Our marine and telecom customers float 24 V lead-acid batteries from several power units side by side in our own 19-inch subrack. We need a plug-in 24 V rectifier module for it, 2,000 a year.

1. Take 100 to 120 V, AC (44 to 66 Hz) or DC. Give 10 A continuously at 22 to 28 V, set from the front in the rack.
2. Draw at most 5 A at 100 V.
3. Into a flat battery or a short, hold the current between 10 and 12 A.
4. Fit a bay 14 HP (71.12 mm) wide and 3U high, with 112 mm clear between the rails. The rails are flat, tapped M2.5 at every 5.08 mm, in rows 122.5 mm apart. Card guides, 6 mm wide with grooves 2.5 mm deep, take a board 110 mm high and 1.6 mm thick.
5. Mate with the bus through a 48-pin DIN 41612 type F male connector, its mouth 240.5 mm behind the rails' front face. A standard C13 mains cord plugs in beside it.
6. Run at full load in 40 °C air between two loaded neighbours. The subrack has no fans; air can enter below and leave above.
7. A dead module must not load the bus, and must signal its failure by lamp and contact.
8. One technician swaps a module while its neighbours run. The bus connector can hold on with 90 N. The cabinet door leaves 25 mm in front of the rails.
9. Weigh no more than 1.7 kg.
10. The mains fuse is changed from outside, and only with the cord out.
11. A 12 mm test finger must reach nothing at mains voltage. Keep 6.4 mm of creepage between mains and output.

We build power supplies and have our own board line. Its tester feeds one DC supply to a board and rejects any board with an unpowered chip.

---

**Where 45 W can go**

The output is 28 V × 10 A = 280 W. I expect to lose about 45 W, so the input is 325 W. That heat has to leave a closed-in bay with no fan, and it settles most of the layout.

A fan of my own would run day and night in hot air and become the part that fails first. Fins on the side look better until I draw them. The body can be 66.5 mm wide in a 71.12 mm bay, which leaves 53 mm between the board and the far wall. The bulk capacitor stands 45 mm high. Fins 15 mm deep, even with 4 mm of them in the gap beside the body, would leave 42 mm, and the capacitor no longer fits.

So the air rises through the module, in at the bottom and out at the top, and one side wall serves as a plain radiator. Each grille has 178 holes 6.5 mm square, about 7,500 mm² open. At a draught of 0.15 m/s that passes 1.1 l/s, which would carry all 45 W at a rise of 33 K. The wall takes a share, so the real rise should be lower.

The power devices need a path to that wall. Two aluminium bars along the board would be simple, but each would fill 50 of the 53 mm between board and wall and dam the draught. I turn them upright: three bars, 11 mm thick, 50 mm deep and 98 mm long, stand across the board and the air rises between them. The front bar carries the bridge and boost devices (6 + 4 + 2 = 12 W), the middle one two MOSFETs (8 W), the rear one the output and ORing diodes (12 W). Over the 38 mm from device to wall, 12 W costs 12 × 0.0385 / (200 × 0.00108) = 2 K. The worst insulating pad, 0.5 mm of 3 W/m·K silicone under the 8 W diode, costs about 4 K.

**Staying under 5 A**

A bridge feeding a capacitor has a power factor near 0.6 and would draw 325 / (100 × 0.6) = 5.4 A. That fails, so a boost stage shapes the current and the module draws about 3.3 A at 100 V. A DC feed passes through two diodes of the same bridge, either way round.

The boost stage holds a bus of about 249 V on a 470 µF, 315 V capacitor. A single-switch forward converter would put twice the bus, 498 V, on a 500 V MOSFET. With two switches each sees only the bus. The transformer is an ETD39 with 33:10 turns, so 28 V needs a duty of 28 × 3.3 / 249 = 0.37 before losses, under the limit of one half.

The output has a voltage loop, set by a trimmer behind a panel hole, and a current loop set at 10.5 A. A series diode keeps a dead module off the bus, at a cost of 4 W. Green and red lamps show output and current limit, and a relay reports on the bus connector.

**Two boards because of the tester**

One board would be cheaper to join up, but the mains-side controllers would sit unpowered while the tester feeds the output side. They get their own 31 × 49 mm card, tested on its own supply. It stands on a 12-pin header, edge-on to the draught. The main board is 226 × 110 × 1.6 mm FR4 with 70 µm copper, and its long edges run directly in your guides.

**A box that holds its own grilles**

A folded sheet box would need inserts for the end screws and separate holders for the grilles. I use two extruded 6063 side walls from one die. Each has a 2 mm web and a rail at top and bottom, with a screw port for the end plates and a slit, which on the heat wall takes a grille's edge. Two walls a module make about 940 m of section a year. The cover wall also has six countersunk holes, left empty, which the insulating liner shuts.

The front panel and rear plate are 1.9 mm 5052, laser-cut, since 2,000 of each do not need a press tool. The panel is 70.8 × 132.5 mm. It lies flush with the cover wall and overhangs the heat wall by 4.3 mm, which hides the side screws, whose heads and washers stand 2.8 mm proud.

With 178 holes each and 4,000 grilles a year, a progressive die is right. They are 0.91 mm steel, so that the 1 mm webs stay wider than the sheet is thick, and tinned so that they solder into the board. The 12,000 device clips are also stamped, from 301 spring steel. The handle is moulded in glass-filled nylon. A polycarbonate liner inside the cover wall keeps the solder side off earthed metal; its folded edges shut the slots between board and wall.

Walls and plates are earthed through their screws and toothed washers, which bite through the thin conversion coat; the grilles are earthed through their solder joints.

**Bought parts**

These include the DIN connector, a C14 inlet with a 5 × 20 fuse drawer, the magnetics, semiconductors, capacitors, header, spacers and screws. The cord's plug covers the drawer's pull tab, so the fuse comes out only with the cord out.

**Putting it together**

Devices, pads and clips go on the bars in a jig that lines up their leads. Connector, bars, magnetics, control card and grilles go on the main board and are soldered. That assembly is lowered into the heat wall, the grille edges entering their slits, and six side screws pull the bars to the wall on thermal compound. Then come the cover wall with its liner, the panel with its handle, the rear plate with its inlet, the fuse and the labels.

**Check against the brief**

1. 22 to 28 V at 10 A from 100 to 120 V, AC or DC: to be tested. The tester proves the boards on DC only, so the mains-side switching has not run on hardware. The C14 inlet and the fuse are rated for AC; whether they suit 120 V DC must be settled with their makers before release.
2. Input: about 3.3 A at 100 V by calculation, against 5 A; to be tested. At 85 V it would be 3.8 A, close to the 4 A fuse.
3. Current limit: set at 10.5 A; to be tested.
4. Bay: size met. The body is 111 mm high in 112 mm, the panel 70.8 mm wide in 71.12 mm. Rear plate and grilles are shaped to pass the guides, but the plate's notches leave only 0.1 mm on one side of a centred guide, so they must be widened on that side and the fit tested.
5. Connectors: met. The DIN mouth is at 240.5 mm and the C14 inlet beside it.
6. Full load at 40 °C between neighbours: to be tested, and the thinnest margin here. I estimate 101 °C at the bars, and the thermostat cuts out at 105 °C. Such thermostats commonly vary by ±5 K, so one may open at 100 °C and stop a sound module. The draught, so far assumed, must be worked out, and the bars made cooler or the thermostat set higher, if the devices bear it.
7. Dead module: diode and lamps are provided; the relay, like the other small parts on the board, is not drawn; to be tested.
8. Swap: four rack screws and the cord. The handle ends about 19 mm in front of the rails, against 25 mm: met. The 90 N pull is to be tested. The grip sees about 44 MPa, roughly half of what damp nylon bears at room temperature, and the panel about 34 MPa, far below yield. Hot nylon is weaker, so the grip has yet to be calculated at the panel's heat. But the board hangs on the heat wall alone, so the pull also tries to skew the body, and mainly the end screws resist that; their load is still to be worked out. The heat wall is too hot to hold just after full load, so the technician must use the handle or wait. A second hand will still reach for that wall to steady the module, so the front panel carries a yellow label, 50 × 25 mm, between handle and lamps, with the hot-surface sign and the words "Hot side wall. Hold by the handle." That only warns: the burn hazard stays open until the module has a cool place for that hand.
9. Mass: met, 1.47 kg against 1.7 kg. The bars are 0.43 kg of it.
10. Fuse: met. Its drawer slides out at the rear, and the cord's plug covers the tab.
11. Finger: met at the openings. The grille holes are 6.5 mm and the guide notches 8 × 4 mm, against 12 mm; a finger can touch the bus blades, which are at low voltage, and the inlet's pins, but only with the cord out. The resistor that must then drain the X capacitor behind them is not in the model yet and has to be sized. Creepage: the board's tracks are not drawn and must keep the 6.4 mm; insulation is to be tested. The inlet is at the rear and the bridge at the front, so mains crosses most of the board's length and the barrier has to follow it.

One more trade-off: the devices are soldered to the board and clipped to the bars, so a repair can mean unsoldering a bar with everything on it.

design.py (build123d, millimetres) builds the pieces and their assembly, and ends with product, the parts list, where each made piece names the folder of its shop programs. Its other words: bodies: what moves as one, the first standing still; joins: how the copies of a body hold; joints: a tree, each at 0 in the pose drawn; flexible: thin and springy; stops: copies that meet at the end of a range; cables: drawn only; order: each copy with the way it comes from, and how far; show: about six seconds of the product at work; stands: false if it is held, hung or bolted down; mounted: what a wall, door or bench holds; comes_out: pulls right out; part_of: the larger machine; yearly: how many are made in a year; spec: the ratings, loads, sizes and flows of such a product; tools: tool points with their payload.

FILE: design.py
"""Plug-in rectifier module, 100-120 V AC or DC to 24 V 10 A, in a 3U cassette.

x runs from the panel's back to the rear, y from the heat wall's outside to the cover wall.
Heights in the lists of sizes count from the cassette's middle.
"""
from math import cos, radians, sin, tan

from build123d import *


# Cassette
LENGTH, WIDTH, HEIGHT = 234, 66.5, 111
WALL_T, WALL_R = 2, 2
RAIL_H, RAIL_W = 5.8, 5.3
PORT_D, PORT_IN = 2.3, 2.8  # screw port, and its distance from both outer faces
SLIT_W, SLIT_OUT = 1.4, 0.4  # the port's slit, outward of its middle, takes the grille's edge
PORT_Z = HEIGHT / 2 - PORT_IN
PORTS = [(y, z) for y in (PORT_IN, WIDTH - PORT_IN) for z in (-PORT_Z, PORT_Z)]
BAR_X, BAR_SCREW_Z = (28, 81, 152), 23.5
BAR_SCREWS = [(x, z) for x in BAR_X for z in (-BAR_SCREW_Z, BAR_SCREW_Z)]
M3, M3_CLEAR, M3_CLOSE, SINK_D = 3, 3.4, 3.2, 6
LOCK_T, WAVE_T, TOOTHED_T = 0.8, 0.5, 0.4  # split, wave and toothed washers
LUG_T, LUG_AXIS = 0.75, 1.9  # ring lug
PLATE_T, PLATE_R = 1.9, 1.5

# Front panel, flush with the cover wall. The subrack is the maker's own: bays 14 HP wide, flat rails tapped M2.5 at every HP
HP, PANEL_W, PANEL_H = 5.08, 70.8, 132.5
PANEL_Y = WIDTH - PANEL_W / 2
RACK_D, RACK_Y, RACK_SPAN, RACK_PITCH = 3.5, 23.2, 9 * HP, 122.5  # holes: size, middle, columns and rows apart
SLOT_L, SLOT_W, SLOT_Y = 32, 5, 24.5
LED_Z, LED_H, LED_HOLE = (33, 39), 5, 4  # output-good and current-limit lamps
LED_BACK, LED_LEADS, LED_LEAD_HOLE = 5.1, (-1.27, 1.27), 0.9  # their leads, behind the holder's face
TRIM_Z, TRIM_H, TRIM_HOLE = 45.5, 8.7, 4  # voltage trimmer

# Handle
HANDLE_W, HANDLE_REACH, HANDLE_Z = 48, 17, -40.5
HANDLE_LEG, HANDLE_BAR, HANDLE_R, DRAFT = 7, 3.8, 2.5, 1
HANDLE_TOP, HANDLE_FOOT = 3.5, -10  # at the panel, from the screws
HANDLE_RISE, HANDLE_UNDER = 19, 30  # slopes of top and underside
HANDLE_PITCH, PILOT_D, PILOT_DEEP = HANDLE_W - HANDLE_LEG, 2.55, 9
POCKET_W, POCKETS = 3, ((-6, 8, -2.8), (-12.8, 4, 5.6))  # middle, length and roof of the legs' pockets
HANDLE_SCREWS = [(PANEL_Y + side * HANDLE_PITCH / 2, HANDLE_Z) for side in (-1, 1)]

# Main board; its long edges run in the maker's own guides, 6 wide with grooves 2.5 deep, and are bare that far
BOARD_X, BOARD_L, BOARD_W, BOARD_T, BOARD_Y = 1, 226, 110, 1.6, 55  # BOARD_Y: the component side

# Output connector: IEC 60603-2 (DIN 41612) type F, male, 48 blades
DIN_L, DIN_W, DIN_WALL, DIN_Y = 87.4, 14.8, 1.3, 51.9
DIN_FRONT, DIN_DEEP = 240.5, 10  # row z lies level with the board, so the whole recess is beyond its edge
CODING_W, CODING_DEEP, CODING_PITCH, CODING_COUNT = 0.6, 0.6, 10.16, 8  # grooves in the shroud's long walls
DIN_PITCH, DIN_ROW, DIN_ROW_Y, DIN_SHIFT = 5.08, 3.81, 51.5, -1.27
BLADE_T, BLADE_W, BLADE_ROOT, BLADE_GRIP = 0.6, 1.4, 3, 0.04
BLADES = [(DIN_ROW_Y + row * DIN_ROW, DIN_SHIFT + (k - 7.5) * DIN_PITCH) for row in (-1, 0, 1) for k in range(16)]
DIN_HOLE_X, DIN_HOLE_PITCH, DIN_HOLE, DIN_EAR_H, DIN_POCKET = 224.2, 88.9, 2.85, 6, 2  # ears and nut traps
DIN_SCREWS = [(DIN_HOLE_X, side * DIN_HOLE_PITCH / 2) for side in (-1, 1)]

# Mains inlet: IEC 60320 C14, with a drawer for a 5 x 20 fuse
INLET_Y, INLET_Z, INLET_PITCH, INLET_SINK = 17.8, 13, 36, 6.3
INLET_W, INLET_H, INLET_FLANGE, INLET_FACE, INLET_DEEP = 31, 26.6, 2.6, 4.7, 20
C14_AT, C14_W, C14_H, C14_DEEP, TAB_L = -5, 16.4, 24.3, 17, 7
C14_PINS = [(C14_AT + 2, -7, 12), (C14_AT + 2, 7, 12), (C14_AT - 2, 0, 15)]  # live, neutral, earth: place, length
DRAWER_AT, DRAWER_W, DRAWER_H, DRAWER_DEEP, FUSE_DEEP = 9.7, 8.6, 24, 18, 13
INLET_SCREWS = [(INLET_Y, INLET_Z + side * INLET_PITCH / 2) for side in (-1, 1)]

# Rear plate
GUIDE_W, GUIDE_DEEP = 8, 4  # notches for the card guides
WINDOW_L, WINDOW_W, NOTCH_W, NOTCH_H = 88.6, 15.8, 34, 28

# Grilles
GRILLE_T, GRILLE_R, GRILLE_Z, GRILLE_L = 0.91, 0.8, 53.6, LENGTH - 0.6
VENT, VENT_PITCH, VENT_COLUMNS, VENT_ROWS, VENT_Y = 6.5, 7.5, 30, 6, 8.7
GRILLE_EDGE, GRILLE_CORNER, JOGGLE_Y, JOGGLE, JOGGLE_ANGLE = 4.4, 45.8, 50.7, 2.3, 45
LIP_L, TOOTH_W, TOOTH_FREE = 219, 1.5, 0.4  # the lip's teeth stand on the board
GRILLE_RELIEF = 1.2  # the edge is cut back at the end vents, clear of the screws in the port
PEG_COLUMNS, PEG_FOOT, PEG_W, PEG_L, PEG_HOLE = (1, 6, 12, 17, 23, 28), 3, 1.2, 3, 2
COLUMN_X = [(k - (VENT_COLUMNS - 1) / 2) * VENT_PITCH for k in range(VENT_COLUMNS)]
RELIEF_X = COLUMN_X[-1] - VENT / 2
VENTS = [(x, VENT_Y + row * VENT_PITCH) for row in range(VENT_ROWS)
         for x in (COLUMN_X if row < VENT_ROWS - 1 else COLUMN_X[1:-1])]
PEGS = [(LENGTH / 2 + COLUMN_X[k], side * (GRILLE_Z - JOGGLE - GRILLE_T / 2)) for side in (-1, 1) for k in PEG_COLUMNS]
JOGGLE_R = GRILLE_R + GRILLE_T / 2
JOGGLE_RUN = (JOGGLE - 2 * JOGGLE_R * (1 - cos(radians(JOGGLE_ANGLE)))) / sin(radians(JOGGLE_ANGLE))
LIP_H = BOARD_Y - JOGGLE_Y - 2 * JOGGLE_R * sin(radians(JOGGLE_ANGLE)) - JOGGLE_RUN * cos(radians(JOGGLE_ANGLE))

# Heat bars and what they carry; heights above the board
BAR_T, BAR_L, BAR_R, SPACER_H = 11, 98, 0.5, 3
BAR_H = BOARD_Y - SPACER_H - WALL_T
TAP_DEEP, TAP_DRILL, DRILL_DEEP = 9, 2.5, 11.5
DEVICE_Z, CLIP_SCREW_H, LUG_Z, LUG_H = 11, 39, 34, 16
BAR_CROSS_HOLES = [(side * z, h - SPACER_H) for z, h in ((DEVICE_Z, CLIP_SCREW_H), (LUG_Z, LUG_H)) for side in (-1, 1)]
DEVICE_W, DEVICE_H, DEVICE_T, DEVICE_UP = 15.9, 21, 5, 4  # TO-247
THREE_LEADS, TWO_LEADS, LEAD_IN, LEAD_HOLE, LEAD_TAIL = (-5.45, 0, 5.45), (-5.45, 5.45), 2.33, 1.5, 3
PAD_W, PAD_H, PAD_T, PAD_R, PAD_UP = 20.5, 26, 0.5, 1, 3
BRIDGE_T, BRIDGE_LEAD, STAT_TAB, STAT_LEAD = 3.4, 1.1, 1.3, 3.15  # GBU and TO-220; leads from their backs
# bar, its face (-1 front, 1 rear), place along it
SEATS = {"boost diode": (0, 1, -DEVICE_Z), "boost switch": (0, 1, DEVICE_Z), "bridge": (0, -1, -LUG_Z),
         "high switch": (1, 1, -DEVICE_Z), "low switch": (1, 1, DEVICE_Z), "thermostat": (0, 1, LUG_Z),
         "output diode": (2, -1, -DEVICE_Z), "oring diode": (2, 1, DEVICE_Z), "earth": (2, 1, LUG_Z)}
CLIPPED = {"boost diode": TWO_LEADS, "boost switch": THREE_LEADS, "high switch": THREE_LEADS,
           "low switch": THREE_LEADS, "output diode": THREE_LEADS, "oring diode": TWO_LEADS}

# Device clip, drawn as it sits
CLIP_T, CLIP_W, CLIP_R, CLIP_FOOT, CLIP_EYE = 0.76, 15, 4.6, 9, 4.5
CLIP_PRELOAD = 7  # degrees that the free arm stands further in: 1.7 mm at 19 N/mm, 32 N
CLIP_OUT, CLIP_BACK, CLIP_FLARE, CLIP_RISE, CLIP_TIP = 55, 10, 20, 3.9, 2.5  # three headings, two straights
CLIP_MID_R = CLIP_R + CLIP_T / 2
CLIP_ARM = (2 * CLIP_MID_R * (cos(radians(CLIP_BACK)) - cos(radians(CLIP_OUT))) + CLIP_RISE * sin(radians(CLIP_OUT))
            - PAD_T - DEVICE_T) / sin(radians(CLIP_BACK))
CLIP_STEPS = [CLIP_FOOT, CLIP_OUT, CLIP_RISE, -CLIP_OUT - CLIP_BACK, CLIP_ARM, CLIP_BACK + CLIP_FLARE, CLIP_TIP]

# Large parts on the board: x and height
TRANSFORMER_AT, X_CAP_AT = (119, -14), (199, -40.5)
BOOST_CHOKE_AT, OUTPUT_CHOKE_AT = (55.5, DEVICE_Z), (169, -14)  # the live ring stands along the bars, 12 clear of them
BULK_AT = (55, -29)  # in the incoming air, below the boost choke
MAINS_AT, MAINS_LEADS, MAINS_HOLE = (199, -4.5), (3.96, -3.96), 1.7  # JST VH header for the inlet's leads
VH_L, VH_W, VH_BASE, VH_H, VH_PIN = 11.8, 8.5, 3.2, 16.5, 1.14
TRANSFORMER_ROW, PRIMARY_PINS, SECONDARY_PINS = 12.7, (15, 5, -15), (-5, -10, 5, 10)
BULK_LEADS, BULK_HOLE, CHOKE_LEADS, CHOKE_HOLE, PIN_HOLE = (-5, 5), 2, (-6.75, 6.75), 1.8, 1.6
CHOKE_D, CHOKE_W, CHOKE_BASE_T = 31.8, 15.9, 2
BRIDGE_LEADS, STAT_LEADS, STAT_HOLE = (-7.62, -2.54, 2.54, 7.62), (-2.54, 2.54), 1.1

# Control card, upright on a 2.54 header; the mains side's chips have a board of their own
CARD_W, CARD_H = 31, 49
HEADER_AT, HEADER_PITCH, HEADER_BEND, HEADER_PIN, HEADER_HOLE = (112, 22.3), 2.54, 4.04, 0.64, 1
HEADER_PINS = [(k - 5.5) * HEADER_PITCH for k in range(12)]

# Films
LABEL_W, LABEL_H, LABEL_T, LABEL_R, LABEL_X = 52, 65, 0.1, 3, (115.5, 185.5)
WARNING_W, WARNING_H = 50, 25  # hot-surface label, in the middle of the front panel
LINER_L, LINER_W, LINER_T, LINER_R = 230, 98, 0.25, 0.5
LINER_H = 7.5  # its folded edges shut the slots between board and cover wall
LINER_FLAP, LINER_BACK = LINER_H - LINER_R - LINER_T, LINER_W - 2 * (LINER_R + LINER_T)

UP = (Align.CENTER, Align.CENTER, Align.MIN)
DOWN = (Align.CENTER, Align.CENTER, Align.MAX)


def bent_strip(start, heading, steps, thickness, radius):
    """Section of a bent strip; steps are straights and signed bend angles in turn, along its middle."""
    with BuildSketch() as section:
        with BuildLine():
            edge = PolarLine(start, steps[0], heading)
            for angle, straight in zip(steps[1::2], steps[2::2]):
                edge = JernArc(edge @ 1, edge % 1, radius, angle)
                edge = PolarLine(edge @ 1, straight, direction=edge % 1)
        trace(line_width=thickness)
    return section.sketch


def wall_section():
    with BuildSketch() as section:
        with Locations((WALL_T / 2, 0)):
            Rectangle(WALL_T, HEIGHT)
        with Locations((RAIL_H / 2, 0)), GridLocations(0, HEIGHT - RAIL_W, 1, 2):
            Rectangle(RAIL_H, RAIL_W)
        fillet(section.vertices().group_by(Axis.X)[0], WALL_R)
        for side in (-1, 1):
            with Locations((PORT_IN, side * PORT_Z)):
                Circle(PORT_D / 2, mode=Mode.SUBTRACT)
                with Locations((RAIL_H / 2, side * SLIT_OUT)):
                    Rectangle(RAIL_H, SLIT_W, mode=Mode.SUBTRACT)
        corners = section.vertices()
        fillet(corners.group_by(Axis.X)[-1] + corners.filter_by(lambda v: abs(v.X - WALL_T) < 0.01 and abs(v.Y) < PORT_Z - 1), 0.4)
    return section.sketch


def wall(sunk):
    with BuildPart() as piece:
        with BuildSketch(Plane.YZ):
            add(wall_section())
        extrude(amount=LENGTH)
        with Locations(Plane.XZ), Locations(*BAR_SCREWS):
            if sunk:
                CounterSinkHole(M3_CLEAR / 2, SINK_D / 2, counter_sink_angle=90)
            else:
                Hole(M3_CLEAR / 2)
    return piece.part


def make_heat_wall():
    return wall(sunk=False)


def make_cover_wall():
    return wall(sunk=True)


def make_front_panel():
    with BuildPart() as panel:
        with BuildSketch():
            with Locations((PANEL_Y, 0)):
                RectangleRounded(PANEL_W, PANEL_H, PLATE_R)
            with Locations((RACK_Y, 0)), GridLocations(RACK_SPAN, RACK_PITCH, 2, 2):
                Circle(RACK_D / 2, mode=Mode.SUBTRACT)
            with Locations((SLOT_Y, -RACK_PITCH / 2)):
                SlotOverall(SLOT_L, SLOT_W, mode=Mode.SUBTRACT)
            with Locations(*PORTS, *HANDLE_SCREWS):
                Circle(M3_CLEAR / 2, mode=Mode.SUBTRACT)
            with Locations(*[(BOARD_Y - LED_H, z) for z in LED_Z]):
                Circle(LED_HOLE / 2, mode=Mode.SUBTRACT)
            with Locations((BOARD_Y - TRIM_H, TRIM_Z)):
                Circle(TRIM_HOLE / 2, mode=Mode.SUBTRACT)
        extrude(amount=PLATE_T)
    return panel.part


def make_rear_plate():
    with BuildPart() as plate:
        with BuildSketch():
            with Locations((WIDTH / 2, 0)):
                RectangleRounded(WIDTH, HEIGHT, PLATE_R)
            with Locations((WIDTH - RAIL_H - GUIDE_W / 2, 0)), GridLocations(0, HEIGHT, 1, 2):
                Rectangle(GUIDE_W, 2 * GUIDE_DEEP, mode=Mode.SUBTRACT)
            with Locations((DIN_Y, 0)):
                Rectangle(WINDOW_W, WINDOW_L, mode=Mode.SUBTRACT)
            with Locations((0, INLET_Z)):
                Rectangle(2 * NOTCH_W, NOTCH_H, mode=Mode.SUBTRACT)
            with Locations(*PORTS, *INLET_SCREWS):
                Circle(M3_CLEAR / 2, mode=Mode.SUBTRACT)
        extrude(amount=PLATE_T)
    return plate.part


def make_grille():
    def section(*steps):
        return bent_strip((GRILLE_EDGE, GRILLE_T / 2), 0, [JOGGLE_Y - GRILLE_EDGE, JOGGLE_ANGLE, *steps], GRILLE_T, JOGGLE_R)

    peg_x = [COLUMN_X[k] for k in PEG_COLUMNS]
    with BuildPart() as grille:
        with BuildSketch(Plane.YZ):
            add(section(JOGGLE_RUN - TOOTH_FREE))
        extrude(amount=LIP_L / 2, both=True)
        for places, width, height in ((COLUMN_X, TOOTH_W, LIP_H), (peg_x, PEG_FOOT, LIP_H), (peg_x, PEG_W, LIP_H + PEG_L)):
            with BuildSketch(*[Plane.YZ.offset(x - width / 2) for x in places]):
                add(section(JOGGLE_RUN, -JOGGLE_ANGLE, height))
            extrude(amount=width, dir=(1, 0, 0))
        with Locations((0, GRILLE_EDGE)):
            Box(GRILLE_L, GRILLE_CORNER - GRILLE_EDGE, GRILLE_T, align=(Align.CENTER, Align.MIN, Align.MIN))
        with BuildSketch():
            with Locations(*VENTS):
                Rectangle(VENT, VENT)
            with Locations((0, GRILLE_EDGE)), GridLocations(GRILLE_L, 0, 2, 1):
                Rectangle(GRILLE_L - 2 * RELIEF_X, 2 * GRILLE_RELIEF)
        extrude(amount=GRILLE_T, mode=Mode.SUBTRACT)
    return grille.part


def handle_body():
    """The handle before it is cored: a loop that rises away from the panel."""
    top, under = HANDLE_REACH * tan(radians(HANDLE_RISE)), HANDLE_REACH * tan(radians(HANDLE_UNDER))
    with BuildPart() as body:
        with BuildSketch(Plane.XY.offset(HANDLE_FOOT)):
            RectangleRounded(2 * HANDLE_REACH, HANDLE_W, HANDLE_R)
        extrude(amount=HANDLE_TOP + top - HANDLE_FOOT, taper=DRAFT)
        with BuildSketch(Plane.XY.offset(HANDLE_FOOT)):
            RectangleRounded(2 * (HANDLE_REACH - HANDLE_BAR), HANDLE_W - 2 * HANDLE_LEG, 1)
        extrude(amount=HANDLE_TOP + top - HANDLE_FOOT, taper=-DRAFT, mode=Mode.SUBTRACT)
        with BuildSketch(Plane.XZ):
            Polygon((0, HANDLE_FOOT), (0, HANDLE_TOP), (-HANDLE_REACH, HANDLE_TOP + top), (-HANDLE_REACH, HANDLE_FOOT + under), align=None)
        extrude(amount=HANDLE_W, both=True, mode=Mode.INTERSECT)
        fillet(body.faces().sort_by(Axis.Z)[-1].edges().filter_by(lambda e: e.center().X < -0.1), 0.6)
    return body.part


def make_handle():
    with BuildPart() as handle:
        add(handle_body())
        for x, length, roof in POCKETS:
            with BuildSketch(Plane.XY.offset(HANDLE_FOOT)):
                with Locations((x, 0)), GridLocations(0, HANDLE_PITCH, 1, 2):
                    RectangleRounded(length, POCKET_W, 1)
            extrude(amount=roof - HANDLE_FOOT, taper=DRAFT, mode=Mode.SUBTRACT)
            fillet(handle.faces().filter_by(Plane.XY).filter_by_position(Axis.Z, roof - 0.1, roof + 0.1).edges(), 0.5)
        add(handle_pilots(), mode=Mode.SUBTRACT)
    return handle.part


def handle_pilots():
    with BuildPart() as pilots:
        with BuildSketch(Plane.YZ):
            with GridLocations(HANDLE_PITCH, 0, 2, 1):
                Circle(PILOT_D / 2)
        extrude(amount=PILOT_DEEP, dir=(-1, 0, 0), taper=0.6)
    return pilots.part


def make_heat_bar():
    with BuildPart() as bar:
        with BuildSketch(Plane.XZ):
            RectangleRounded(BAR_T, BAR_H, BAR_R, align=(Align.CENTER, Align.MIN))
        extrude(amount=BAR_L / 2, both=True)
        with Locations(Plane.XY.offset(BAR_H), -Plane.XY), GridLocations(0, 2 * BAR_SCREW_Z, 1, 2):
            Cylinder(M3 / 2, TAP_DEEP, align=DOWN, mode=Mode.SUBTRACT)
            Cylinder(TAP_DRILL / 2, DRILL_DEEP, align=DOWN, mode=Mode.SUBTRACT)
        with Locations(Plane.YZ.offset(BAR_T / 2)), Locations(*BAR_CROSS_HOLES):
            Hole(M3 / 2)
    return bar.part


def make_clip():
    with BuildPart() as clip:
        with BuildSketch(Plane.YZ):
            add(bent_strip((CLIP_EYE, CLIP_T / 2), 180, [-s if k % 2 else s for k, s in enumerate(CLIP_STEPS)], CLIP_T, CLIP_MID_R))
        extrude(amount=CLIP_W / 2, both=True)
        Hole(M3_CLOSE / 2)
    return clip.part


def film(width, height, thickness, radius):
    with BuildPart() as piece:
        with BuildSketch():
            RectangleRounded(width, height, radius)
        extrude(amount=thickness)
    return piece.part


def make_thermal_pad():
    return film(PAD_W, PAD_H, PAD_T, PAD_R)


def make_liner():
    with BuildPart() as liner:
        with BuildSketch(Plane.YZ):
            add(bent_strip(((LINER_T - LINER_W) / 2, LINER_H), -90, [LINER_FLAP, 90, LINER_BACK, 90, LINER_FLAP], LINER_T, LINER_R + LINER_T / 2))
        extrude(amount=LINER_L / 2, both=True)
    return liner.part


def make_label():
    return film(LABEL_W, LABEL_H, LABEL_T, LABEL_R)


def make_warning_label():
    return film(WARNING_W, WARNING_H, LABEL_T, LABEL_R)


def foot(name, out):
    """The place on the board that lies so far out from a seat on a heat bar."""
    bar, side, z = SEATS[name]
    return BAR_X[bar] + side * (BAR_T / 2 + out), z


def pins(at, xs=(0,), zs=(0,)):
    return [(at[0] + x, at[1] + z) for x in xs for z in zs]


def make_main_board():
    holes = [(BAR_SCREWS, M3_CLOSE), (DIN_SCREWS, DIN_HOLE), (PEGS, PEG_HOLE),
             *[(pins(foot(name, PAD_T + LEAD_IN), zs=row), LEAD_HOLE) for name, row in CLIPPED.items()],
             (pins(foot("bridge", BRIDGE_LEAD), zs=BRIDGE_LEADS), PIN_HOLE),
             (pins(foot("thermostat", STAT_LEAD), zs=STAT_LEADS), STAT_HOLE),
             (pins(TRANSFORMER_AT, [-TRANSFORMER_ROW], PRIMARY_PINS) + pins(TRANSFORMER_AT, [TRANSFORMER_ROW], SECONDARY_PINS), PIN_HOLE),
             (pins(BOOST_CHOKE_AT, CHOKE_LEADS) + pins(OUTPUT_CHOKE_AT, CHOKE_LEADS), CHOKE_HOLE),
             *[(pins((BOARD_X + LED_BACK, z), zs=LED_LEADS), LED_LEAD_HOLE) for z in LED_Z],
             (pins(BULK_AT, BULK_LEADS), BULK_HOLE), (pins(MAINS_AT, MAINS_LEADS), MAINS_HOLE), (pins(HEADER_AT, zs=HEADER_PINS), HEADER_HOLE)]
    with BuildPart() as board:
        with BuildSketch():
            with Locations((BOARD_X + BOARD_L / 2, 0)):
                Rectangle(BOARD_L, BOARD_W)
            for places, d in holes:
                with Locations(*places):
                    Circle(d / 2, mode=Mode.SUBTRACT)
        extrude(amount=BOARD_T)
    return board.part


def make_control_card():
    with BuildPart() as card:
        with BuildSketch():
            with Locations((0, CARD_H / 2)):
                Rectangle(CARD_W, CARD_H)
            with Locations(*[(x, HEADER_BEND) for x in HEADER_PINS]):
                Circle(HEADER_HOLE / 2, mode=Mode.SUBTRACT)
        extrude(amount=BOARD_T)
    return card.part

# Bought parts

def make_header():
    """Right-angle pin header, lying on the card at z = 0; the main board's face is at y = 0."""
    with BuildPart() as header:
        Box(len(HEADER_PINS) * HEADER_PITCH, HEADER_PITCH, HEADER_PITCH, align=(Align.CENTER, Align.MIN, Align.MIN))
        with Locations(*[(x, HEADER_BEND + HEADER_PIN / 2, HEADER_PITCH / 2) for x in HEADER_PINS]):
            Box(HEADER_PIN, HEADER_BEND + LEAD_TAIL, HEADER_PIN, align=(Align.CENTER, Align.MAX, Align.CENTER))
            Box(HEADER_PIN, HEADER_PIN, HEADER_PITCH / 2 + LEAD_TAIL, align=(Align.CENTER, Align.MAX, Align.MAX))
    return header.part

def make_mains_header():
    with BuildPart() as header:
        Box(VH_L, VH_W, VH_BASE, align=UP)
        with Locations(*[(x, 0, -LEAD_TAIL) for x in MAINS_LEADS]):
            Box(VH_PIN, VH_PIN, LEAD_TAIL, align=UP)
    return header.part


def make_mains_plug():
    """Housing with two crimped contacts; its latch and contacts are left out"""
    with BuildPart() as plug:
        Box(VH_L, VH_W, VH_H - VH_BASE, align=UP)
        with Locations(*[(x, 0, VH_H - VH_BASE) for x in MAINS_LEADS]):
            Box(3, 4, 1, align=DOWN, mode=Mode.SUBTRACT)
    return plug.part


def make_connector():
    """Moulding of the DIN connector: x across the cassette, y up, z = 0 at its mouth."""
    shroud = DIN_FRONT - BOARD_X - BOARD_L - 0.2
    back = (Align.MAX, Align.CENTER, Align.MAX)
    with BuildPart() as body:
        with Locations((DIN_Y, 0)):
            Box(DIN_W, DIN_L, shroud, align=DOWN)
            Box(DIN_W - 2 * DIN_WALL, DIN_L - 2 * DIN_WALL, DIN_DEEP, align=DOWN, mode=Mode.SUBTRACT)
            Box(6, DIN_L, 1.5, align=DOWN, mode=Mode.SUBTRACT)  # coding notches in the end walls
            with GridLocations(DIN_W, CODING_PITCH, 2, CODING_COUNT):
                Box(2 * CODING_DEEP, CODING_W, DIN_FRONT - LENGTH, align=DOWN, mode=Mode.SUBTRACT)
        with Locations((BOARD_Y, 0, -shroud)):
            Box(BOARD_Y - DIN_Y + DIN_W / 2, 82, 12, align=back)
            Box(DIN_EAR_H, 94, 7, align=back)
        with Locations(*[(y, z, -DIN_DEEP) for y, z in BLADES]):
            Box(BLADE_T, BLADE_W - BLADE_GRIP, BLADE_ROOT, align=DOWN, mode=Mode.SUBTRACT)
        ears = [Plane((BOARD_Y - DIN_EAR_H, z, x - DIN_FRONT), x_dir=(0, 1, 0), z_dir=(-1, 0, 0)) for x, z in DIN_SCREWS]
        with Locations(*ears):
            Hole(DIN_HOLE / 2)
        with BuildSketch(*ears):
            RegularPolygon(2.55, 6, major_radius=False)  # nut traps
        extrude(amount=-DIN_POCKET, mode=Mode.SUBTRACT)
    return body.part


def make_blade():
    with BuildPart() as blade:
        Box(BLADE_T, BLADE_W, BLADE_ROOT + DIN_DEEP - 1, align=UP)
        chamfer(blade.edges().group_by(Axis.Z)[-1].filter_by(Axis.X), 0.5)
    return blade.part


def make_inlet():
    floor = INLET_FACE - C14_DEEP
    with BuildPart() as inlet:
        with BuildSketch() as flange:
            Polygon(*[(s * x, s * y) for s in (1, -1) for x, y in ((16.6, -14), (16.6, 14), (0, 22.6))], align=None)
            fillet(flange.vertices(), 3.5)
        extrude(amount=INLET_FLANGE)
        with BuildSketch(Plane.XY.offset(INLET_FACE)):
            RectangleRounded(INLET_W, INLET_H, 2)
        extrude(amount=-INLET_FACE - INLET_DEEP)
        fillet(inlet.edges().group_by(Axis.Z)[-1], 0.5)
        with BuildSketch(Plane.XY.offset(INLET_FACE)) as recess:
            with Locations((C14_AT, 0)):
                Rectangle(C14_W, C14_H)
            chamfer(recess.vertices().group_by(Axis.X)[0], 4.8)
            fillet(recess.vertices().group_by(Axis.X)[-1], 2.5)
        extrude(amount=-C14_DEEP, mode=Mode.SUBTRACT)
        with Locations((DRAWER_AT, 0, INLET_FACE)):
            Box(DRAWER_W + 0.4, DRAWER_H + 0.4, DRAWER_DEEP, align=DOWN, mode=Mode.SUBTRACT)
            with Locations((-DRAWER_W / 2, 0)):
                Box(5, 10.2, 1.7, align=DOWN, mode=Mode.SUBTRACT)
        for x, y, length in C14_PINS:
            with Locations((x, y, floor)):
                Box(4, 2, length, align=UP)
                Box(8, 5, 0.5, align=UP)
            with Locations((x, y, -INLET_DEEP)):
                Box(4.8, 0.8, TAB_L, align=DOWN)
        with Locations((0, 0, INLET_FLANGE)), GridLocations(0, INLET_PITCH, 1, 2):
            CounterSinkHole(M3_CLOSE / 2, INLET_SINK / 2, counter_sink_angle=90)
    return inlet.part


def make_fuse_drawer():
    with BuildPart() as drawer:
        Box(DRAWER_W, DRAWER_H, DRAWER_DEEP, align=DOWN)
        with Locations((-DRAWER_W / 2, 0)):
            Box(4.4, 9.8, 1.5, align=DOWN)  # pull tab, which the cord covers
        with BuildSketch(Plane.XZ):
            with Locations((0, -FUSE_DEEP)):
                Circle(2.6)
                Rectangle(DRAWER_W, 4.6, align=(Align.MIN, Align.CENTER))  # the fuse snaps in sideways
        extrude(amount=10.2, both=True, mode=Mode.SUBTRACT)
    return drawer.part


def make_fuse():
    with BuildPart() as fuse:
        Cylinder(2.4, 20)
        with Locations((0, 0, -7.5), (0, 0, 7.5)):
            Cylinder(2.6, 5)
    return fuse.part


def leaded_body(width, height, thickness, up, leads, lead_in, lead_w=1.2):
    """A power package lying on its back at z = 0; the board's face is at y = 0."""
    with BuildPart() as package:
        with Locations((0, up)):
            Box(width, height, thickness, align=(Align.CENTER, Align.MIN, Align.MIN))
        with Locations(*[(x, -LEAD_TAIL, lead_in) for x in leads]):
            Box(lead_w, up + LEAD_TAIL, 0.6, align=(Align.CENTER, Align.MIN, Align.CENTER))
    return package.part


def make_to247(leads):
    return leaded_body(DEVICE_W, DEVICE_H, DEVICE_T, DEVICE_UP, leads, LEAD_IN)


def make_bridge():
    with BuildPart() as bridge:
        add(leaded_body(22, 18.5, BRIDGE_T, LUG_H - 15, BRIDGE_LEADS, BRIDGE_LEAD))
        with Locations((0, LUG_H)):
            Hole(M3_CLEAR / 2)
    return bridge.part


def make_thermostat():
    with BuildPart() as thermostat:
        add(leaded_body(10, 9, 4.4, LUG_H - 12.5, STAT_LEADS, STAT_LEAD, lead_w=0.8))
        with Locations((0, LUG_H)):
            Box(10, 7, STAT_TAB, align=UP)
            Hole(M3_CLEAR / 2)
    return thermostat.part


def make_transformer_core():
    """ETD39 pair, upright on its plastic pin base; both as one body"""
    with BuildPart() as core:
        Box(30, 40, 4, align=UP)
        Box(12.5, 39, 44, align=UP)
        with Locations((0, 0, 24)):
            Box(12.5, 30, 29, mode=Mode.SUBTRACT)
            Cylinder(6, 29)
    return core.part


def tube(outer, bore, height):
    with BuildPart() as piece:
        Cylinder(outer / 2, height, align=UP)
        Hole(bore / 2)
    return piece.part


def make_choke():
    """Sendust ring wound with enamelled wire, upright on its base; turns and pins left out"""
    with BuildPart() as choke:
        with Locations((0, 0, CHOKE_BASE_T + CHOKE_D / 2)):
            Cylinder(CHOKE_D / 2, CHOKE_W, rotation=(90, 0, 0))
            Cylinder(4.5, CHOKE_W, rotation=(90, 0, 0), mode=Mode.SUBTRACT)
        fillet(choke.edges().filter_by(GeomType.CIRCLE), 4)
    return choke.part


def make_choke_base():
    return film(CHOKE_W, CHOKE_W, CHOKE_BASE_T, 1)


def make_bulk_capacitor():
    with BuildPart() as can:
        Cylinder(12.5, 45, align=UP)
        fillet(can.edges().filter_by(GeomType.CIRCLE), 1)
    return can.part


def make_x_capacitor():
    return film(18, 7, 13, 0.5)


def make_led():
    """3 mm lamp in a right-angle holder, looking along -x."""
    with BuildPart() as led:
        Box(7, 4.6, LED_H + 2.3, align=(Align.MIN, Align.CENTER, Align.MIN))
        with Locations((0, 0, LED_H)):
            Cylinder(1.5, 4.5, rotation=(0, -90, 0), align=UP)
        fillet(led.edges().sort_by(Axis.X)[0], 1.4)
        with Locations(*pins((LED_BACK, 0), zs=LED_LEADS)):
            Box(0.5, 0.5, LEAD_TAIL, align=DOWN)
    return led.part


def make_ring_terminal():
    with BuildPart() as terminal:
        with BuildSketch():
            Circle(2.85)
            Rectangle(5, 2.8, align=(Align.MIN, Align.CENTER))
            Circle(M3_CLOSE / 2, mode=Mode.SUBTRACT)
        extrude(amount=LUG_T)
        with Locations((5, 0, LUG_AXIS)):
            Cylinder(2.15, 10, rotation=(0, 90, 0), align=UP)
    return terminal.part


def make_pan_screw(d, length, head_d, head_h, tapping=False):
    with BuildPart() as screw:
        Cylinder(head_d / 2, head_h, align=UP)
        fillet(screw.edges().sort_by(Axis.Z)[-1], head_h / 2)
        Cylinder(d / 2, length, align=DOWN)
        chamfer(screw.edges().sort_by(Axis.Z)[0], 0.8 if tapping else 0.3)
        with BuildSketch(Plane.XY.offset(head_h)):
            if tapping:  # hexalobular recess
                Circle(1.35)
                with PolarLocations(1.5, 6):
                    Circle(0.5, mode=Mode.SUBTRACT)
            else:  # cross recess
                Rectangle(d, 0.7)
                Rectangle(0.7, d)
        extrude(amount=-0.6 * head_h, mode=Mode.SUBTRACT)
    return screw.part


def make_inlet_screw():
    """Raised countersunk M3 x 10, ISO 7047; z = 0 at the head's rim."""
    with BuildPart() as screw:
        with BuildSketch(Plane.XZ):
            with BuildLine():
                Polyline((0, 0.7), (0, -10), (1.2, -10), (1.5, -9.7), (1.5, -1.65), (2.75, -0.4), (2.75, 0))
                TangentArc((0, 0.7), (2.75, 0), tangent=(1, 0))
            make_face()
        revolve()
        with Locations((0, 0, 0.7)), PolarLocations(0, 2, angular_range=180):
            Box(3, 0.7, 1.6, align=DOWN, mode=Mode.SUBTRACT)
    return screw.part


def make_nut(d, flats, height):
    with BuildPart() as nut:
        with BuildSketch():
            RegularPolygon(flats / 2, 6, major_radius=False)
            Circle(d / 2, mode=Mode.SUBTRACT)
        extrude(amount=height)
    return nut.part


# Frames in which the copies are placed
MIDDLE = PANEL_H / 2
CASE = Location((0, 0, MIDDLE))
HEAT_SIDE = CASE * Location(Plane.XZ)  # x along, y up, z outward
ON_BOARD = HEAT_SIDE * Pos(0, 0, -BOARD_Y)
UNDER_BOARD = ON_BOARD * Pos(0, 0, -BOARD_T)
END = CASE * Location(Plane.YZ)  # x across, y up, z to the rear
REAR = END * Pos(0, 0, LENGTH + PLATE_T)
DRAWER = REAR * Pos(INLET_Y + DRAWER_AT, INLET_Z, INLET_FACE)
ON_CARD = ON_BOARD * Pos(*HEADER_AT) * Location(Plane.YZ) * Pos(0, 0, -HEADER_PITCH / 2)
FLIP = Rot(180, 0, 0)


def seat(name, height=0, out=0):
    """On a heat bar's face: y away from the board, z out of the face."""
    bar, side, z = SEATS[name]
    return ON_BOARD * Pos(BAR_X[bar] + side * BAR_T / 2, z) * Rot(0, 0, 90 * side) * Rot(90, 0, 0) * Pos(0, height, out)


if __name__ == "__main__":
    grille, bar, clip, pad, label = make_grille(), make_heat_bar(), make_clip(), make_thermal_pad(), make_label()
    mosfet, blade, inlet_screw = make_to247(THREE_LEADS), make_blade(), make_inlet_screw()
    long_screw, short_screw = make_pan_screw(M3, 10, 5.6, 2.4), make_pan_screw(M3, 6, 5.6, 2.4)
    tapping_screw, din_screw = make_pan_screw(2.9, 9.5, 5.5, 2.4, tapping=True), make_pan_screw(2.5, 10, 5, 2.1)
    spacer, nut, din_nut = tube(6, 3.2, SPACER_H), make_nut(M3, 5.5, 2.4), make_nut(2.5, 5, 2)
    lock, wave, toothed = tube(6.2, 3.1, LOCK_T), tube(7, 3.2, WAVE_T), tube(6, 3.2, TOOTHED_T)
    assembly = Compound(children=[
        CASE * make_heat_wall(),  # Heat wall-1
        CASE * Pos(0, WIDTH) * FLIP * make_cover_wall(),  # Cover wall-1
        END * Pos(0, 0, -PLATE_T) * make_front_panel(),  # Front panel-1
        END * Pos(0, 0, LENGTH) * make_rear_plate(),  # Rear plate-1
        *[CASE * Pos(LENGTH / 2, 0) * Rot(0, turn, 0) * Pos(0, 0, -GRILLE_Z) * grille for turn in (0, 180)],  # Grille
        CASE * Pos(-PLATE_T, PANEL_Y, HANDLE_Z) * make_handle(),  # Handle-1
        HEAT_SIDE * Pos(LENGTH / 2, 0, WALL_T - WIDTH) * make_liner(),  # Liner-1
        *[HEAT_SIDE * Pos(x, 0) * label for x in LABEL_X],  # Label
        END * Pos(PANEL_Y, 0, -PLATE_T) * FLIP * make_warning_label(),  # Warning label-1
        UNDER_BOARD * make_main_board(),  # Main board-1
        ON_CARD * Pos(0, 0, -BOARD_T) * make_control_card(),  # Control card-1
        ON_CARD * make_header(),  # Card header-1
        *[ON_BOARD * Pos(x, 0, SPACER_H) * bar for x in BAR_X],  # Heat bar
        *[ON_BOARD * Pos(*at) * spacer for at in BAR_SCREWS],  # Spacer
        *[seat(name, PAD_UP + PAD_H / 2) * pad for name in CLIPPED],  # Thermal pad
        *[seat(name, CLIP_SCREW_H) * clip for name in CLIPPED],  # Clip
        *[seat(name, out=PAD_T) * mosfet for name in ("boost switch", "high switch", "low switch")],  # MOSFET
        seat("boost diode", out=PAD_T) * make_to247(TWO_LEADS),  # Boost diode-1
        seat("output diode", out=PAD_T) * make_to247(THREE_LEADS),  # Output diode-1
        seat("oring diode", out=PAD_T) * make_to247(TWO_LEADS),  # ORing diode-1
        seat("bridge") * make_bridge(),  # Bridge-1
        seat("thermostat") * make_thermostat(),  # Thermostat-1
        ON_BOARD * Pos(*TRANSFORMER_AT) * make_transformer_core(),  # Transformer core-1
        ON_BOARD * Pos(*TRANSFORMER_AT, 9.5) * tube(28, 12.2, 28.5),  # Transformer coil-1
        ON_BOARD * Pos(*BOOST_CHOKE_AT) * Rot(0, 0, 90) * make_choke(),  # Boost choke-1
        ON_BOARD * Pos(*BOOST_CHOKE_AT) * make_choke_base(),  # Boost choke base-1
        ON_BOARD * Pos(*OUTPUT_CHOKE_AT) * Rot(0, 0, 90) * make_choke(),  # Output choke-1
        ON_BOARD * Pos(*OUTPUT_CHOKE_AT) * make_choke_base(),  # Output choke base-1
        ON_BOARD * Pos(*BULK_AT) * make_bulk_capacitor(),  # Bulk capacitor-1
        ON_BOARD * Pos(*X_CAP_AT) * make_x_capacitor(),  # X capacitor-1
        ON_BOARD * Pos(*MAINS_AT) * make_mains_header(),  # Mains header-1
        ON_BOARD * Pos(*MAINS_AT, VH_BASE) * make_mains_plug(),  # Mains plug-1
        ON_BOARD * Pos(BOARD_X, LED_Z[0]) * make_led(),  # Green LED-1
        ON_BOARD * Pos(BOARD_X, LED_Z[1]) * make_led(),  # Red LED-1
        END * Pos(0, 0, DIN_FRONT) * make_connector(),  # Connector-1
        *[END * Pos(*at, DIN_FRONT - DIN_DEEP - BLADE_ROOT) * blade for at in BLADES],  # Connector blade
        REAR * Pos(INLET_Y, INLET_Z) * make_inlet(),  # Mains inlet-1
        DRAWER * make_fuse_drawer(),  # Fuse drawer-1
        DRAWER * Pos(0, 0, -FUSE_DEEP) * Rot(90, 0, 0) * make_fuse(),  # Fuse-1
        seat("earth", LUG_H) * toothed,  # Earth washer-1
        seat("earth", LUG_H, TOOTHED_T) * Rot(0, 0, 90) * make_ring_terminal(),  # Earth terminal-1
        seat("bridge", LUG_H, BRIDGE_T) * wave,  # Bridge washer-1
        seat("thermostat", LUG_H, STAT_TAB) * lock,  # Spring washer-1
        seat("earth", LUG_H, TOOTHED_T + LUG_T) * lock,  # Spring washer-2
        seat("bridge", LUG_H, BRIDGE_T + WAVE_T) * long_screw,  # Bridge screw-1
        seat("thermostat", LUG_H, STAT_TAB + LOCK_T) * long_screw,  # Thermostat screw-1
        seat("earth", LUG_H, TOOTHED_T + LUG_T + LOCK_T) * long_screw,  # Earth screw-1
        *[seat(name, CLIP_SCREW_H, CLIP_T) * short_screw for name in CLIPPED],  # Clip screw
        *[UNDER_BOARD * Pos(*at) * FLIP * wave for at in BAR_SCREWS],  # Board washer
        *[UNDER_BOARD * Pos(*at, -WAVE_T) * FLIP * long_screw for at in BAR_SCREWS],  # Board screw
        *[HEAT_SIDE * Pos(*at) * toothed for at in BAR_SCREWS],  # Side washer
        *[HEAT_SIDE * Pos(*at, TOOTHED_T) * long_screw for at in BAR_SCREWS],  # Side screw
        *[UNDER_BOARD * Pos(*at) * FLIP * din_screw for at in DIN_SCREWS],  # Connector screw
        *[ON_BOARD * Pos(*at, DIN_EAR_H - DIN_POCKET) * Rot(0, 0, 90) * din_nut for at in DIN_SCREWS],  # Connector nut
        *[REAR * Pos(*at, INLET_FLANGE) * inlet_screw for at in INLET_SCREWS],  # Inlet screw
        *[REAR * Pos(*at, -PLATE_T) * FLIP * lock for at in INLET_SCREWS],  # Inlet washer
        *[REAR * Pos(*at, -PLATE_T - LOCK_T) * FLIP * nut for at in INLET_SCREWS],  # Inlet nut
        *[END * Pos(*at) * tapping_screw for at in HANDLE_SCREWS],  # Handle screw
        *[END * Pos(*at, -PLATE_T) * FLIP * toothed for at in PORTS],  # Front washer
        *[END * Pos(*at, -PLATE_T - TOOTHED_T) * FLIP * tapping_screw for at in PORTS],  # Front screw
        *[REAR * Pos(*at) * toothed for at in PORTS],  # Rear washer
        *[REAR * Pos(*at, TOOTHED_T) * tapping_screw for at in PORTS],  # Rear screw
    ])


def copies(name, count):
    return [f"{name}-{k + 1}" for k in range(count)]


def put(names, way, travel=30):
    return {"put": [names] if isinstance(names, str) else names, "from": way, "travel": travel}


def bar_group(bar, front=(), back=()):
    """A heat bar with its pads, devices and clips, and what is screwed to its faces; a jig holds the leads in line."""
    steps = [{"put": [f"Heat bar-{bar + 1}"]}]
    for k, (device, at) in enumerate(zip(DEVICES, CLIPPED), 1):
        if SEATS[at][0] == bar:
            steps += [put(name, [SEATS[at][1], 0, 0]) for name in (f"Thermal pad-{k}", device, f"Clip-{k}", f"Clip screw-{k}")]
    return {"group": f"bar {bar + 1}", "steps": steps + [put(name, FRONT) for name in front] + [put(name, BACK) for name in back]}


def lead(colour, pin, loop, way, end):
    """A 1 mm2 wire, soldered and sleeved on one of the inlet's tabs; its far end is crimped on wire and insulation."""
    x, y, _ = C14_PINS[pin]
    tab = (REAR * Pos(INLET_Y + x, INLET_Z + y, -INLET_DEEP - TAB_L)).position
    return {"d": 2.3, "finish": f"{colour} plastic",
            "through": [["frame", tuple(tab), FRONT], ["frame", tuple((CASE * Pos(loop)).position), way], ["frame", tuple(end.position), FAR]]}


FRONT, BACK, NEAR, FAR = [-1, 0, 0], [1, 0, 0], [0, -1, 0], [0, 1, 0]
DEVICES = ["Boost diode-1", "MOSFET-1", "MOSFET-2", "MOSFET-3", "Output diode-1", "ORing diode-1"]
HEAVY = ["Transformer core-1", "Boost choke base-1", "Output choke base-1", "Bulk capacitor-1"]
LIGHT = ["X capacitor-1", "Green LED-1", "Red LED-1", "Mains header-1"]
CHROMATE, STEEL = "#b5ac84 chromated aluminium", "zinc steel"
DIN = "DIN 41612 type F male connector, 48 blades 5.5 A, right angle"
C14 = "IEC appliance inlet C14 10 A with 5 x 20 fuse drawer, screws 36 apart"
VH = "JST VH latching connector, header and crimp housing, 2 poles at 7.92, 10 A 250 V"
BOOST_CHOKE = "ring-core choke 400 uH 5 A, sendust core, 100 kHz, loss 3 W"
OUTPUT_CHOKE = "ring-core choke 68 uH 12 A, sendust core, 100 kHz, loss 2 W"
ETD = "forward transformer ETD39, 33:10 turns, 100 kHz, loss 4 W"

product = {
    "name": "Plug-in rectifier module 24 V 10 A",
    "yearly": 2000,
    "part_of": "the maker's own 19-inch power subrack",
    "stands": False,
    "mounted": ["Front panel-1"],  # the subrack's guides also carry the main board's edges
    "pieces": {
        "Heat wall": {"folder": "heat_wall", "material": "aluminium 6063-T6", "finish": CHROMATE},
        "Cover wall": {"folder": "cover_wall", "material": "aluminium 6063-T6", "finish": CHROMATE},
        "Front panel": {"folder": "front_panel", "material": "aluminium 5052-H32", "finish": CHROMATE},
        "Rear plate": {"folder": "rear_plate", "material": "aluminium 5052-H32", "finish": "aluminium"},
        "Grille": {"folder": "grille", "material": "steel DC01", "finish": "tin"},
        "Handle": {"folder": "handle", "material": "PA6-GF30", "finish": "#aaa698 plastic"},
        "Heat bar": {"folder": "heat_bar", "material": "aluminium 6063-T6", "finish": "aluminium"},
        "Clip": {"folder": "clip", "material": "stainless spring steel 301", "finish": "stainless steel", "flexible": True},
        "Thermal pad": {"folder": "thermal_pad", "material": "silicone", "finish": "grey rubber"},  # filled, 3 W/m K, on glass cloth
        "Liner": {"folder": "liner", "material": "PC V0", "finish": "dark grey plastic"},
        "Label": {"folder": "label", "material": "PET", "finish": "#d4d6d8 plastic"},
        # Printed with the hot-surface sign and "Hot side wall. Hold by the handle."
        "Warning label": {"folder": "warning_label", "material": "PET", "finish": "#f0c400 plastic"},
        "Main board": {"folder": "main_board", "material": "FR4", "finish": "green plastic"},
        "Control card": {"folder": "control_card", "material": "FR4", "finish": "green plastic"},
        "Card header": {"bought": "pin header 1 x 12, pitch 2.54, right angle", "material": "PBT-GF30 V0", "finish": "black plastic", "grams": 0.8},

        "Mains header": {"bought": VH, "material": "PA6 V0", "finish": "white plastic", "grams": 0.7},
        "Mains plug": {"bought": VH, "material": "PA6 V0", "finish": "white plastic", "grams": 1},
        "Connector": {"bought": DIN, "material": "PBT-GF30 V0", "finish": "#b8a686 plastic", "grams": 18},
        "Connector blade": {"bought": DIN, "material": "brass", "finish": "gold", "grams": 0.06},
        "Mains inlet": {"bought": C14, "material": "PA6 V0", "finish": "#8f9596 plastic", "grams": 16},
        "Fuse drawer": {"bought": C14, "material": "PA6 V0", "finish": "#8f9596 plastic", "grams": 2},
        "Fuse": {"bought": "fuse 5 x 20 T4AH 250 V", "material": "ceramic", "finish": "white plastic", "grams": 1},
        "MOSFET": {"bought": "MOSFET TO-247 500 V 20 A, loss 4 W", "finish": "black plastic", "grams": 6},
        "Boost diode": {"bought": "fast diode TO-247 600 V 15 A, loss 2 W", "finish": "black plastic", "grams": 6},
        "Output diode": {"bought": "dual Schottky diode TO-247 150 V 30 A, loss 8 W", "finish": "black plastic", "grams": 6},
        "ORing diode": {"bought": "Schottky diode TO-247 45 V 60 A, loss 4 W", "finish": "black plastic", "grams": 6},

        "Bridge": {"bought": "bridge rectifier GBU8J 600 V 8 A, loss 6 W", "finish": "black plastic", "grams": 4},
        "Thermostat": {"bought": "thermostat TO-220, opens at 105 C", "finish": "black plastic", "grams": 2},
        "Transformer core": {"bought": ETD, "material": "ferrite", "finish": "dark grey plastic", "grams": 70},
        "Transformer coil": {"bought": ETD, "material": "copper", "finish": "#d8b45a plastic", "grams": 55},
        # The chokes are enamelled copper on sendust cores
        "Boost choke": {"bought": BOOST_CHOKE, "material": "copper", "finish": "copper", "grams": 49},
        "Boost choke base": {"bought": BOOST_CHOKE, "material": "phenolic laminate", "finish": "black plastic", "grams": 1},
        "Output choke": {"bought": OUTPUT_CHOKE, "material": "copper", "finish": "copper", "grams": 49},
        "Output choke base": {"bought": OUTPUT_CHOKE, "material": "phenolic laminate", "finish": "black plastic", "grams": 1},
        "Bulk capacitor": {"bought": "electrolytic capacitor 470 uF 315 V 105 C, long life 5000 h, 25 x 45", "finish": "#1c2230 plastic", "grams": 35},
        "X capacitor": {"bought": "film capacitor X2 220 nF 275 V", "finish": "#6f9fc8 plastic", "grams": 2},
        "Green LED": {"bought": "green LED 3 mm in right-angle holder", "finish": "green plastic", "grams": 0.4},
        "Red LED": {"bought": "red LED 3 mm in right-angle holder", "finish": "red plastic", "grams": 0.4},
        "Earth terminal": {"bought": "insulated ring lug for M3, 1 mm2", "material": "copper, tinned", "finish": "tin", "grams": 0.5},
        "Spacer": {"bought": "solder-on round spacer M3 x 3, plain, outside 6", "material": "brass, tinned", "finish": "tin", "grams": 0.5},
        # Lock washers are drawn as flat rings, without their split or teeth
        **{name: {"bought": "spring lock washer M3, DIN 127 B, 3.1 x 6.2 x 0.8", "material": "spring steel", "finish": STEEL, "grams": 0.1}
           for name in ("Spring washer", "Inlet washer")},
        # Their teeth bite through the chromate and earth each bar, wall and plate
        **{name: {"bought": "toothed lock washer M3, DIN 6798 A, 3.2 x 6 x 0.4", "material": "spring steel", "finish": STEEL, "grams": 0.06}
           for name in ("Earth washer", "Side washer", "Front washer", "Rear washer")},
        "Inlet screw": {"bought": "raised countersunk screw ISO7047 M3x10", "material": "steel", "finish": STEEL, "grams": 0.5,
                        "threads": [{"male": True, "d": M3, "pitch": 0.5, "from": [0, 0, -1.65], "to": [0, 0, -10]}]},
        **{name: {"bought": size, "finish": STEEL} for size, names in {
            "ISO7045 M3x10": ["Side screw", "Board screw", "Bridge screw", "Thermostat screw", "Earth screw"],
            "ISO7045 M3x6": ["Clip screw"],
            "ISO7045 M2.5x10": ["Connector screw"],
            "TAPPING 2.9x9.5": ["Front screw", "Rear screw", "Handle screw"],
            "DIN137 M3": ["Board washer", "Bridge washer"],
            "ISO4032 M3": ["Inlet nut"],
            "ISO4032 M2.5": ["Connector nut"]}.items() for name in names},
    },
    "bodies": {"frame": ["Heat wall-1"], "drawer": ["Fuse drawer-1", "Fuse-1"]},
    "joins": [
        # Magnetics, capacitors and connector are soldered by pins that are left out
        *[[name, "Main board-1", "solder"] for name in
          [*copies("Grille", 2), *copies("Spacer", 6), *DEVICES, *HEAVY, *LIGHT, "Bridge-1", "Thermostat-1", "Connector-1", "Card header-1"]],
        *[[name, "Main board-1", "glue"] for name in [*HEAVY, "Control card-1"]],  # staked, so that the pins bear no shock
        ["Card header-1", "Control card-1", "solder"],
        # Labels, liner and pads are self-adhesive; the clips hold the pads in service
        *[[name, "Heat wall-1", "glue"] for name in copies("Label", 2)],
        ["Warning label-1", "Front panel-1", "glue"],
        ["Liner-1", "Cover wall-1", "glue"],
        *[[name, f"Heat bar-{SEATS[at][0] + 1}", "glue"] for name, at in zip(copies("Thermal pad", 6), CLIPPED)],
        *[[name, "Connector-1", "press"] for name in copies("Connector blade", len(BLADES))],  # by the connector's maker
        ["Fuse-1", "Fuse drawer-1", "snap"],
    ],
    "joints": [{"name": "fuse drawer", "type": "slide", "on": "frame", "moves": "drawer", "at": tuple(DRAWER.position),
                "axis": BACK, "range": [0, DRAWER_DEEP], "comes_out": True}],  # its latch and fuse contacts are left out
    "stops": [{"joint": "fuse drawer", "at": 0, "between": ["Fuse drawer-1", "Mains inlet-1"]}],
    "cables": [
        lead("brown", 0, (200, 14, -16), FAR, ON_BOARD * Pos(*MAINS_AT) * Pos(MAINS_LEADS[0], 0, VH_H - 1)),
        lead("blue", 1, (190, 20, -14), FAR, ON_BOARD * Pos(*MAINS_AT) * Pos(MAINS_LEADS[1], 0, VH_H - 1)),
        lead("#9ab82a", 2, (180, 8, -12), FRONT, seat("earth", LUG_H + 15, TOOTHED_T + LUG_AXIS)),
    ],
    "order": [
        # Thermal compound goes under bridge and thermostat, and between the bars and the heat wall
        bar_group(0, ["Bridge-1", "Bridge washer-1", "Bridge screw-1"], ["Thermostat-1", "Spring washer-1", "Thermostat screw-1"]),
        bar_group(1),
        bar_group(2, back=["Earth washer-1", "Earth terminal-1", "Spring washer-2", "Earth screw-1"]),
        {"group": "control", "steps": [{"put": ["Control card-1"]}, put("Card header-1", BACK)]},
        {"group": "card", "steps": [
            {"put": ["Main board-1"]},
            put(["Connector-1", *copies("Connector blade", 48)], NEAR),
            put(copies("Connector nut", 2), NEAR),
            put(copies("Connector screw", 2), FAR),
            put(copies("Spacer", 6), NEAR),
            *[put(f"@bar {k}", NEAR, 60) for k in (1, 2, 3)],
            put(copies("Board washer", 6), FAR),
            put(copies("Board screw", 6), FAR),
            put(["Transformer core-1", "Transformer coil-1"], NEAR, 60),
            *[put([f"{name} choke base-1", f"{name} choke-1"], NEAR, 60) for name in ("Boost", "Output")],
            put(["Bulk capacitor-1", *LIGHT, "Mains plug-1"], NEAR, 60),
            put("@control", NEAR, 60),
            put(copies("Grille", 2), NEAR, 60)]},
        {"group": "cover", "steps": [{"put": ["Cover wall-1"]}, put("Liner-1", NEAR)]},
        {"group": "front", "steps": [{"put": ["Front panel-1"]}, put("Handle-1", FRONT), put(copies("Handle screw", 2), BACK)]},
        {"group": "rear", "steps": [
            {"put": ["Rear plate-1"]}, put("Mains inlet-1", BACK, 40), put(copies("Inlet screw", 2), BACK),
            put(copies("Inlet washer", 2), FRONT), put(copies("Inlet nut", 2), FRONT)]},
        {"group": "fuse", "steps": [{"put": ["Fuse drawer-1"]}, put("Fuse-1", FAR, 10)]},
        {"put": ["Heat wall-1"]},
        put("@card", FAR, 60),
        put(copies("Side washer", 6), NEAR),
        put(copies("Side screw", 6), NEAR),
        put("@cover", FAR),
        put("@front", FRONT),
        put(copies("Front washer", 4), FRONT),
        put(copies("Front screw", 4), FRONT),
        put("@rear", BACK, 40),
        put(copies("Rear washer", 4), BACK),
        put(copies("Rear screw", 4), BACK),
        put("@fuse", BACK),
        put(copies("Label", 2), NEAR),
        put("Warning label-1", FRONT),
    ],
    "show": [{"move": {"fuse drawer": DRAWER_DEEP}, "seconds": 1.5}, {"move": {"fuse drawer": 0}, "seconds": 1.5}, {"light": True, "seconds": 3}],
    "spec": {
        "size": [259.5, PANEL_W, PANEL_H], "grams": 1470, "volts": 120, "watts": 325, "ip": 20,
        "mates": [["Mains inlet-1", "C14"], ["Connector-1", "DIN 41612 F48"]],
        "swap": {"pull": FRONT, "grip": "Handle-1", "tools": True},
        "air": {"in": [0, 0, -1], "watts": 45, "rise": 33, "m_s": 0.15},  # natural draught; the rise as if the walls shed nothing
        "loads": [{"on": "Handle-1", "newtons": 90, "way": FRONT}],
    },
}
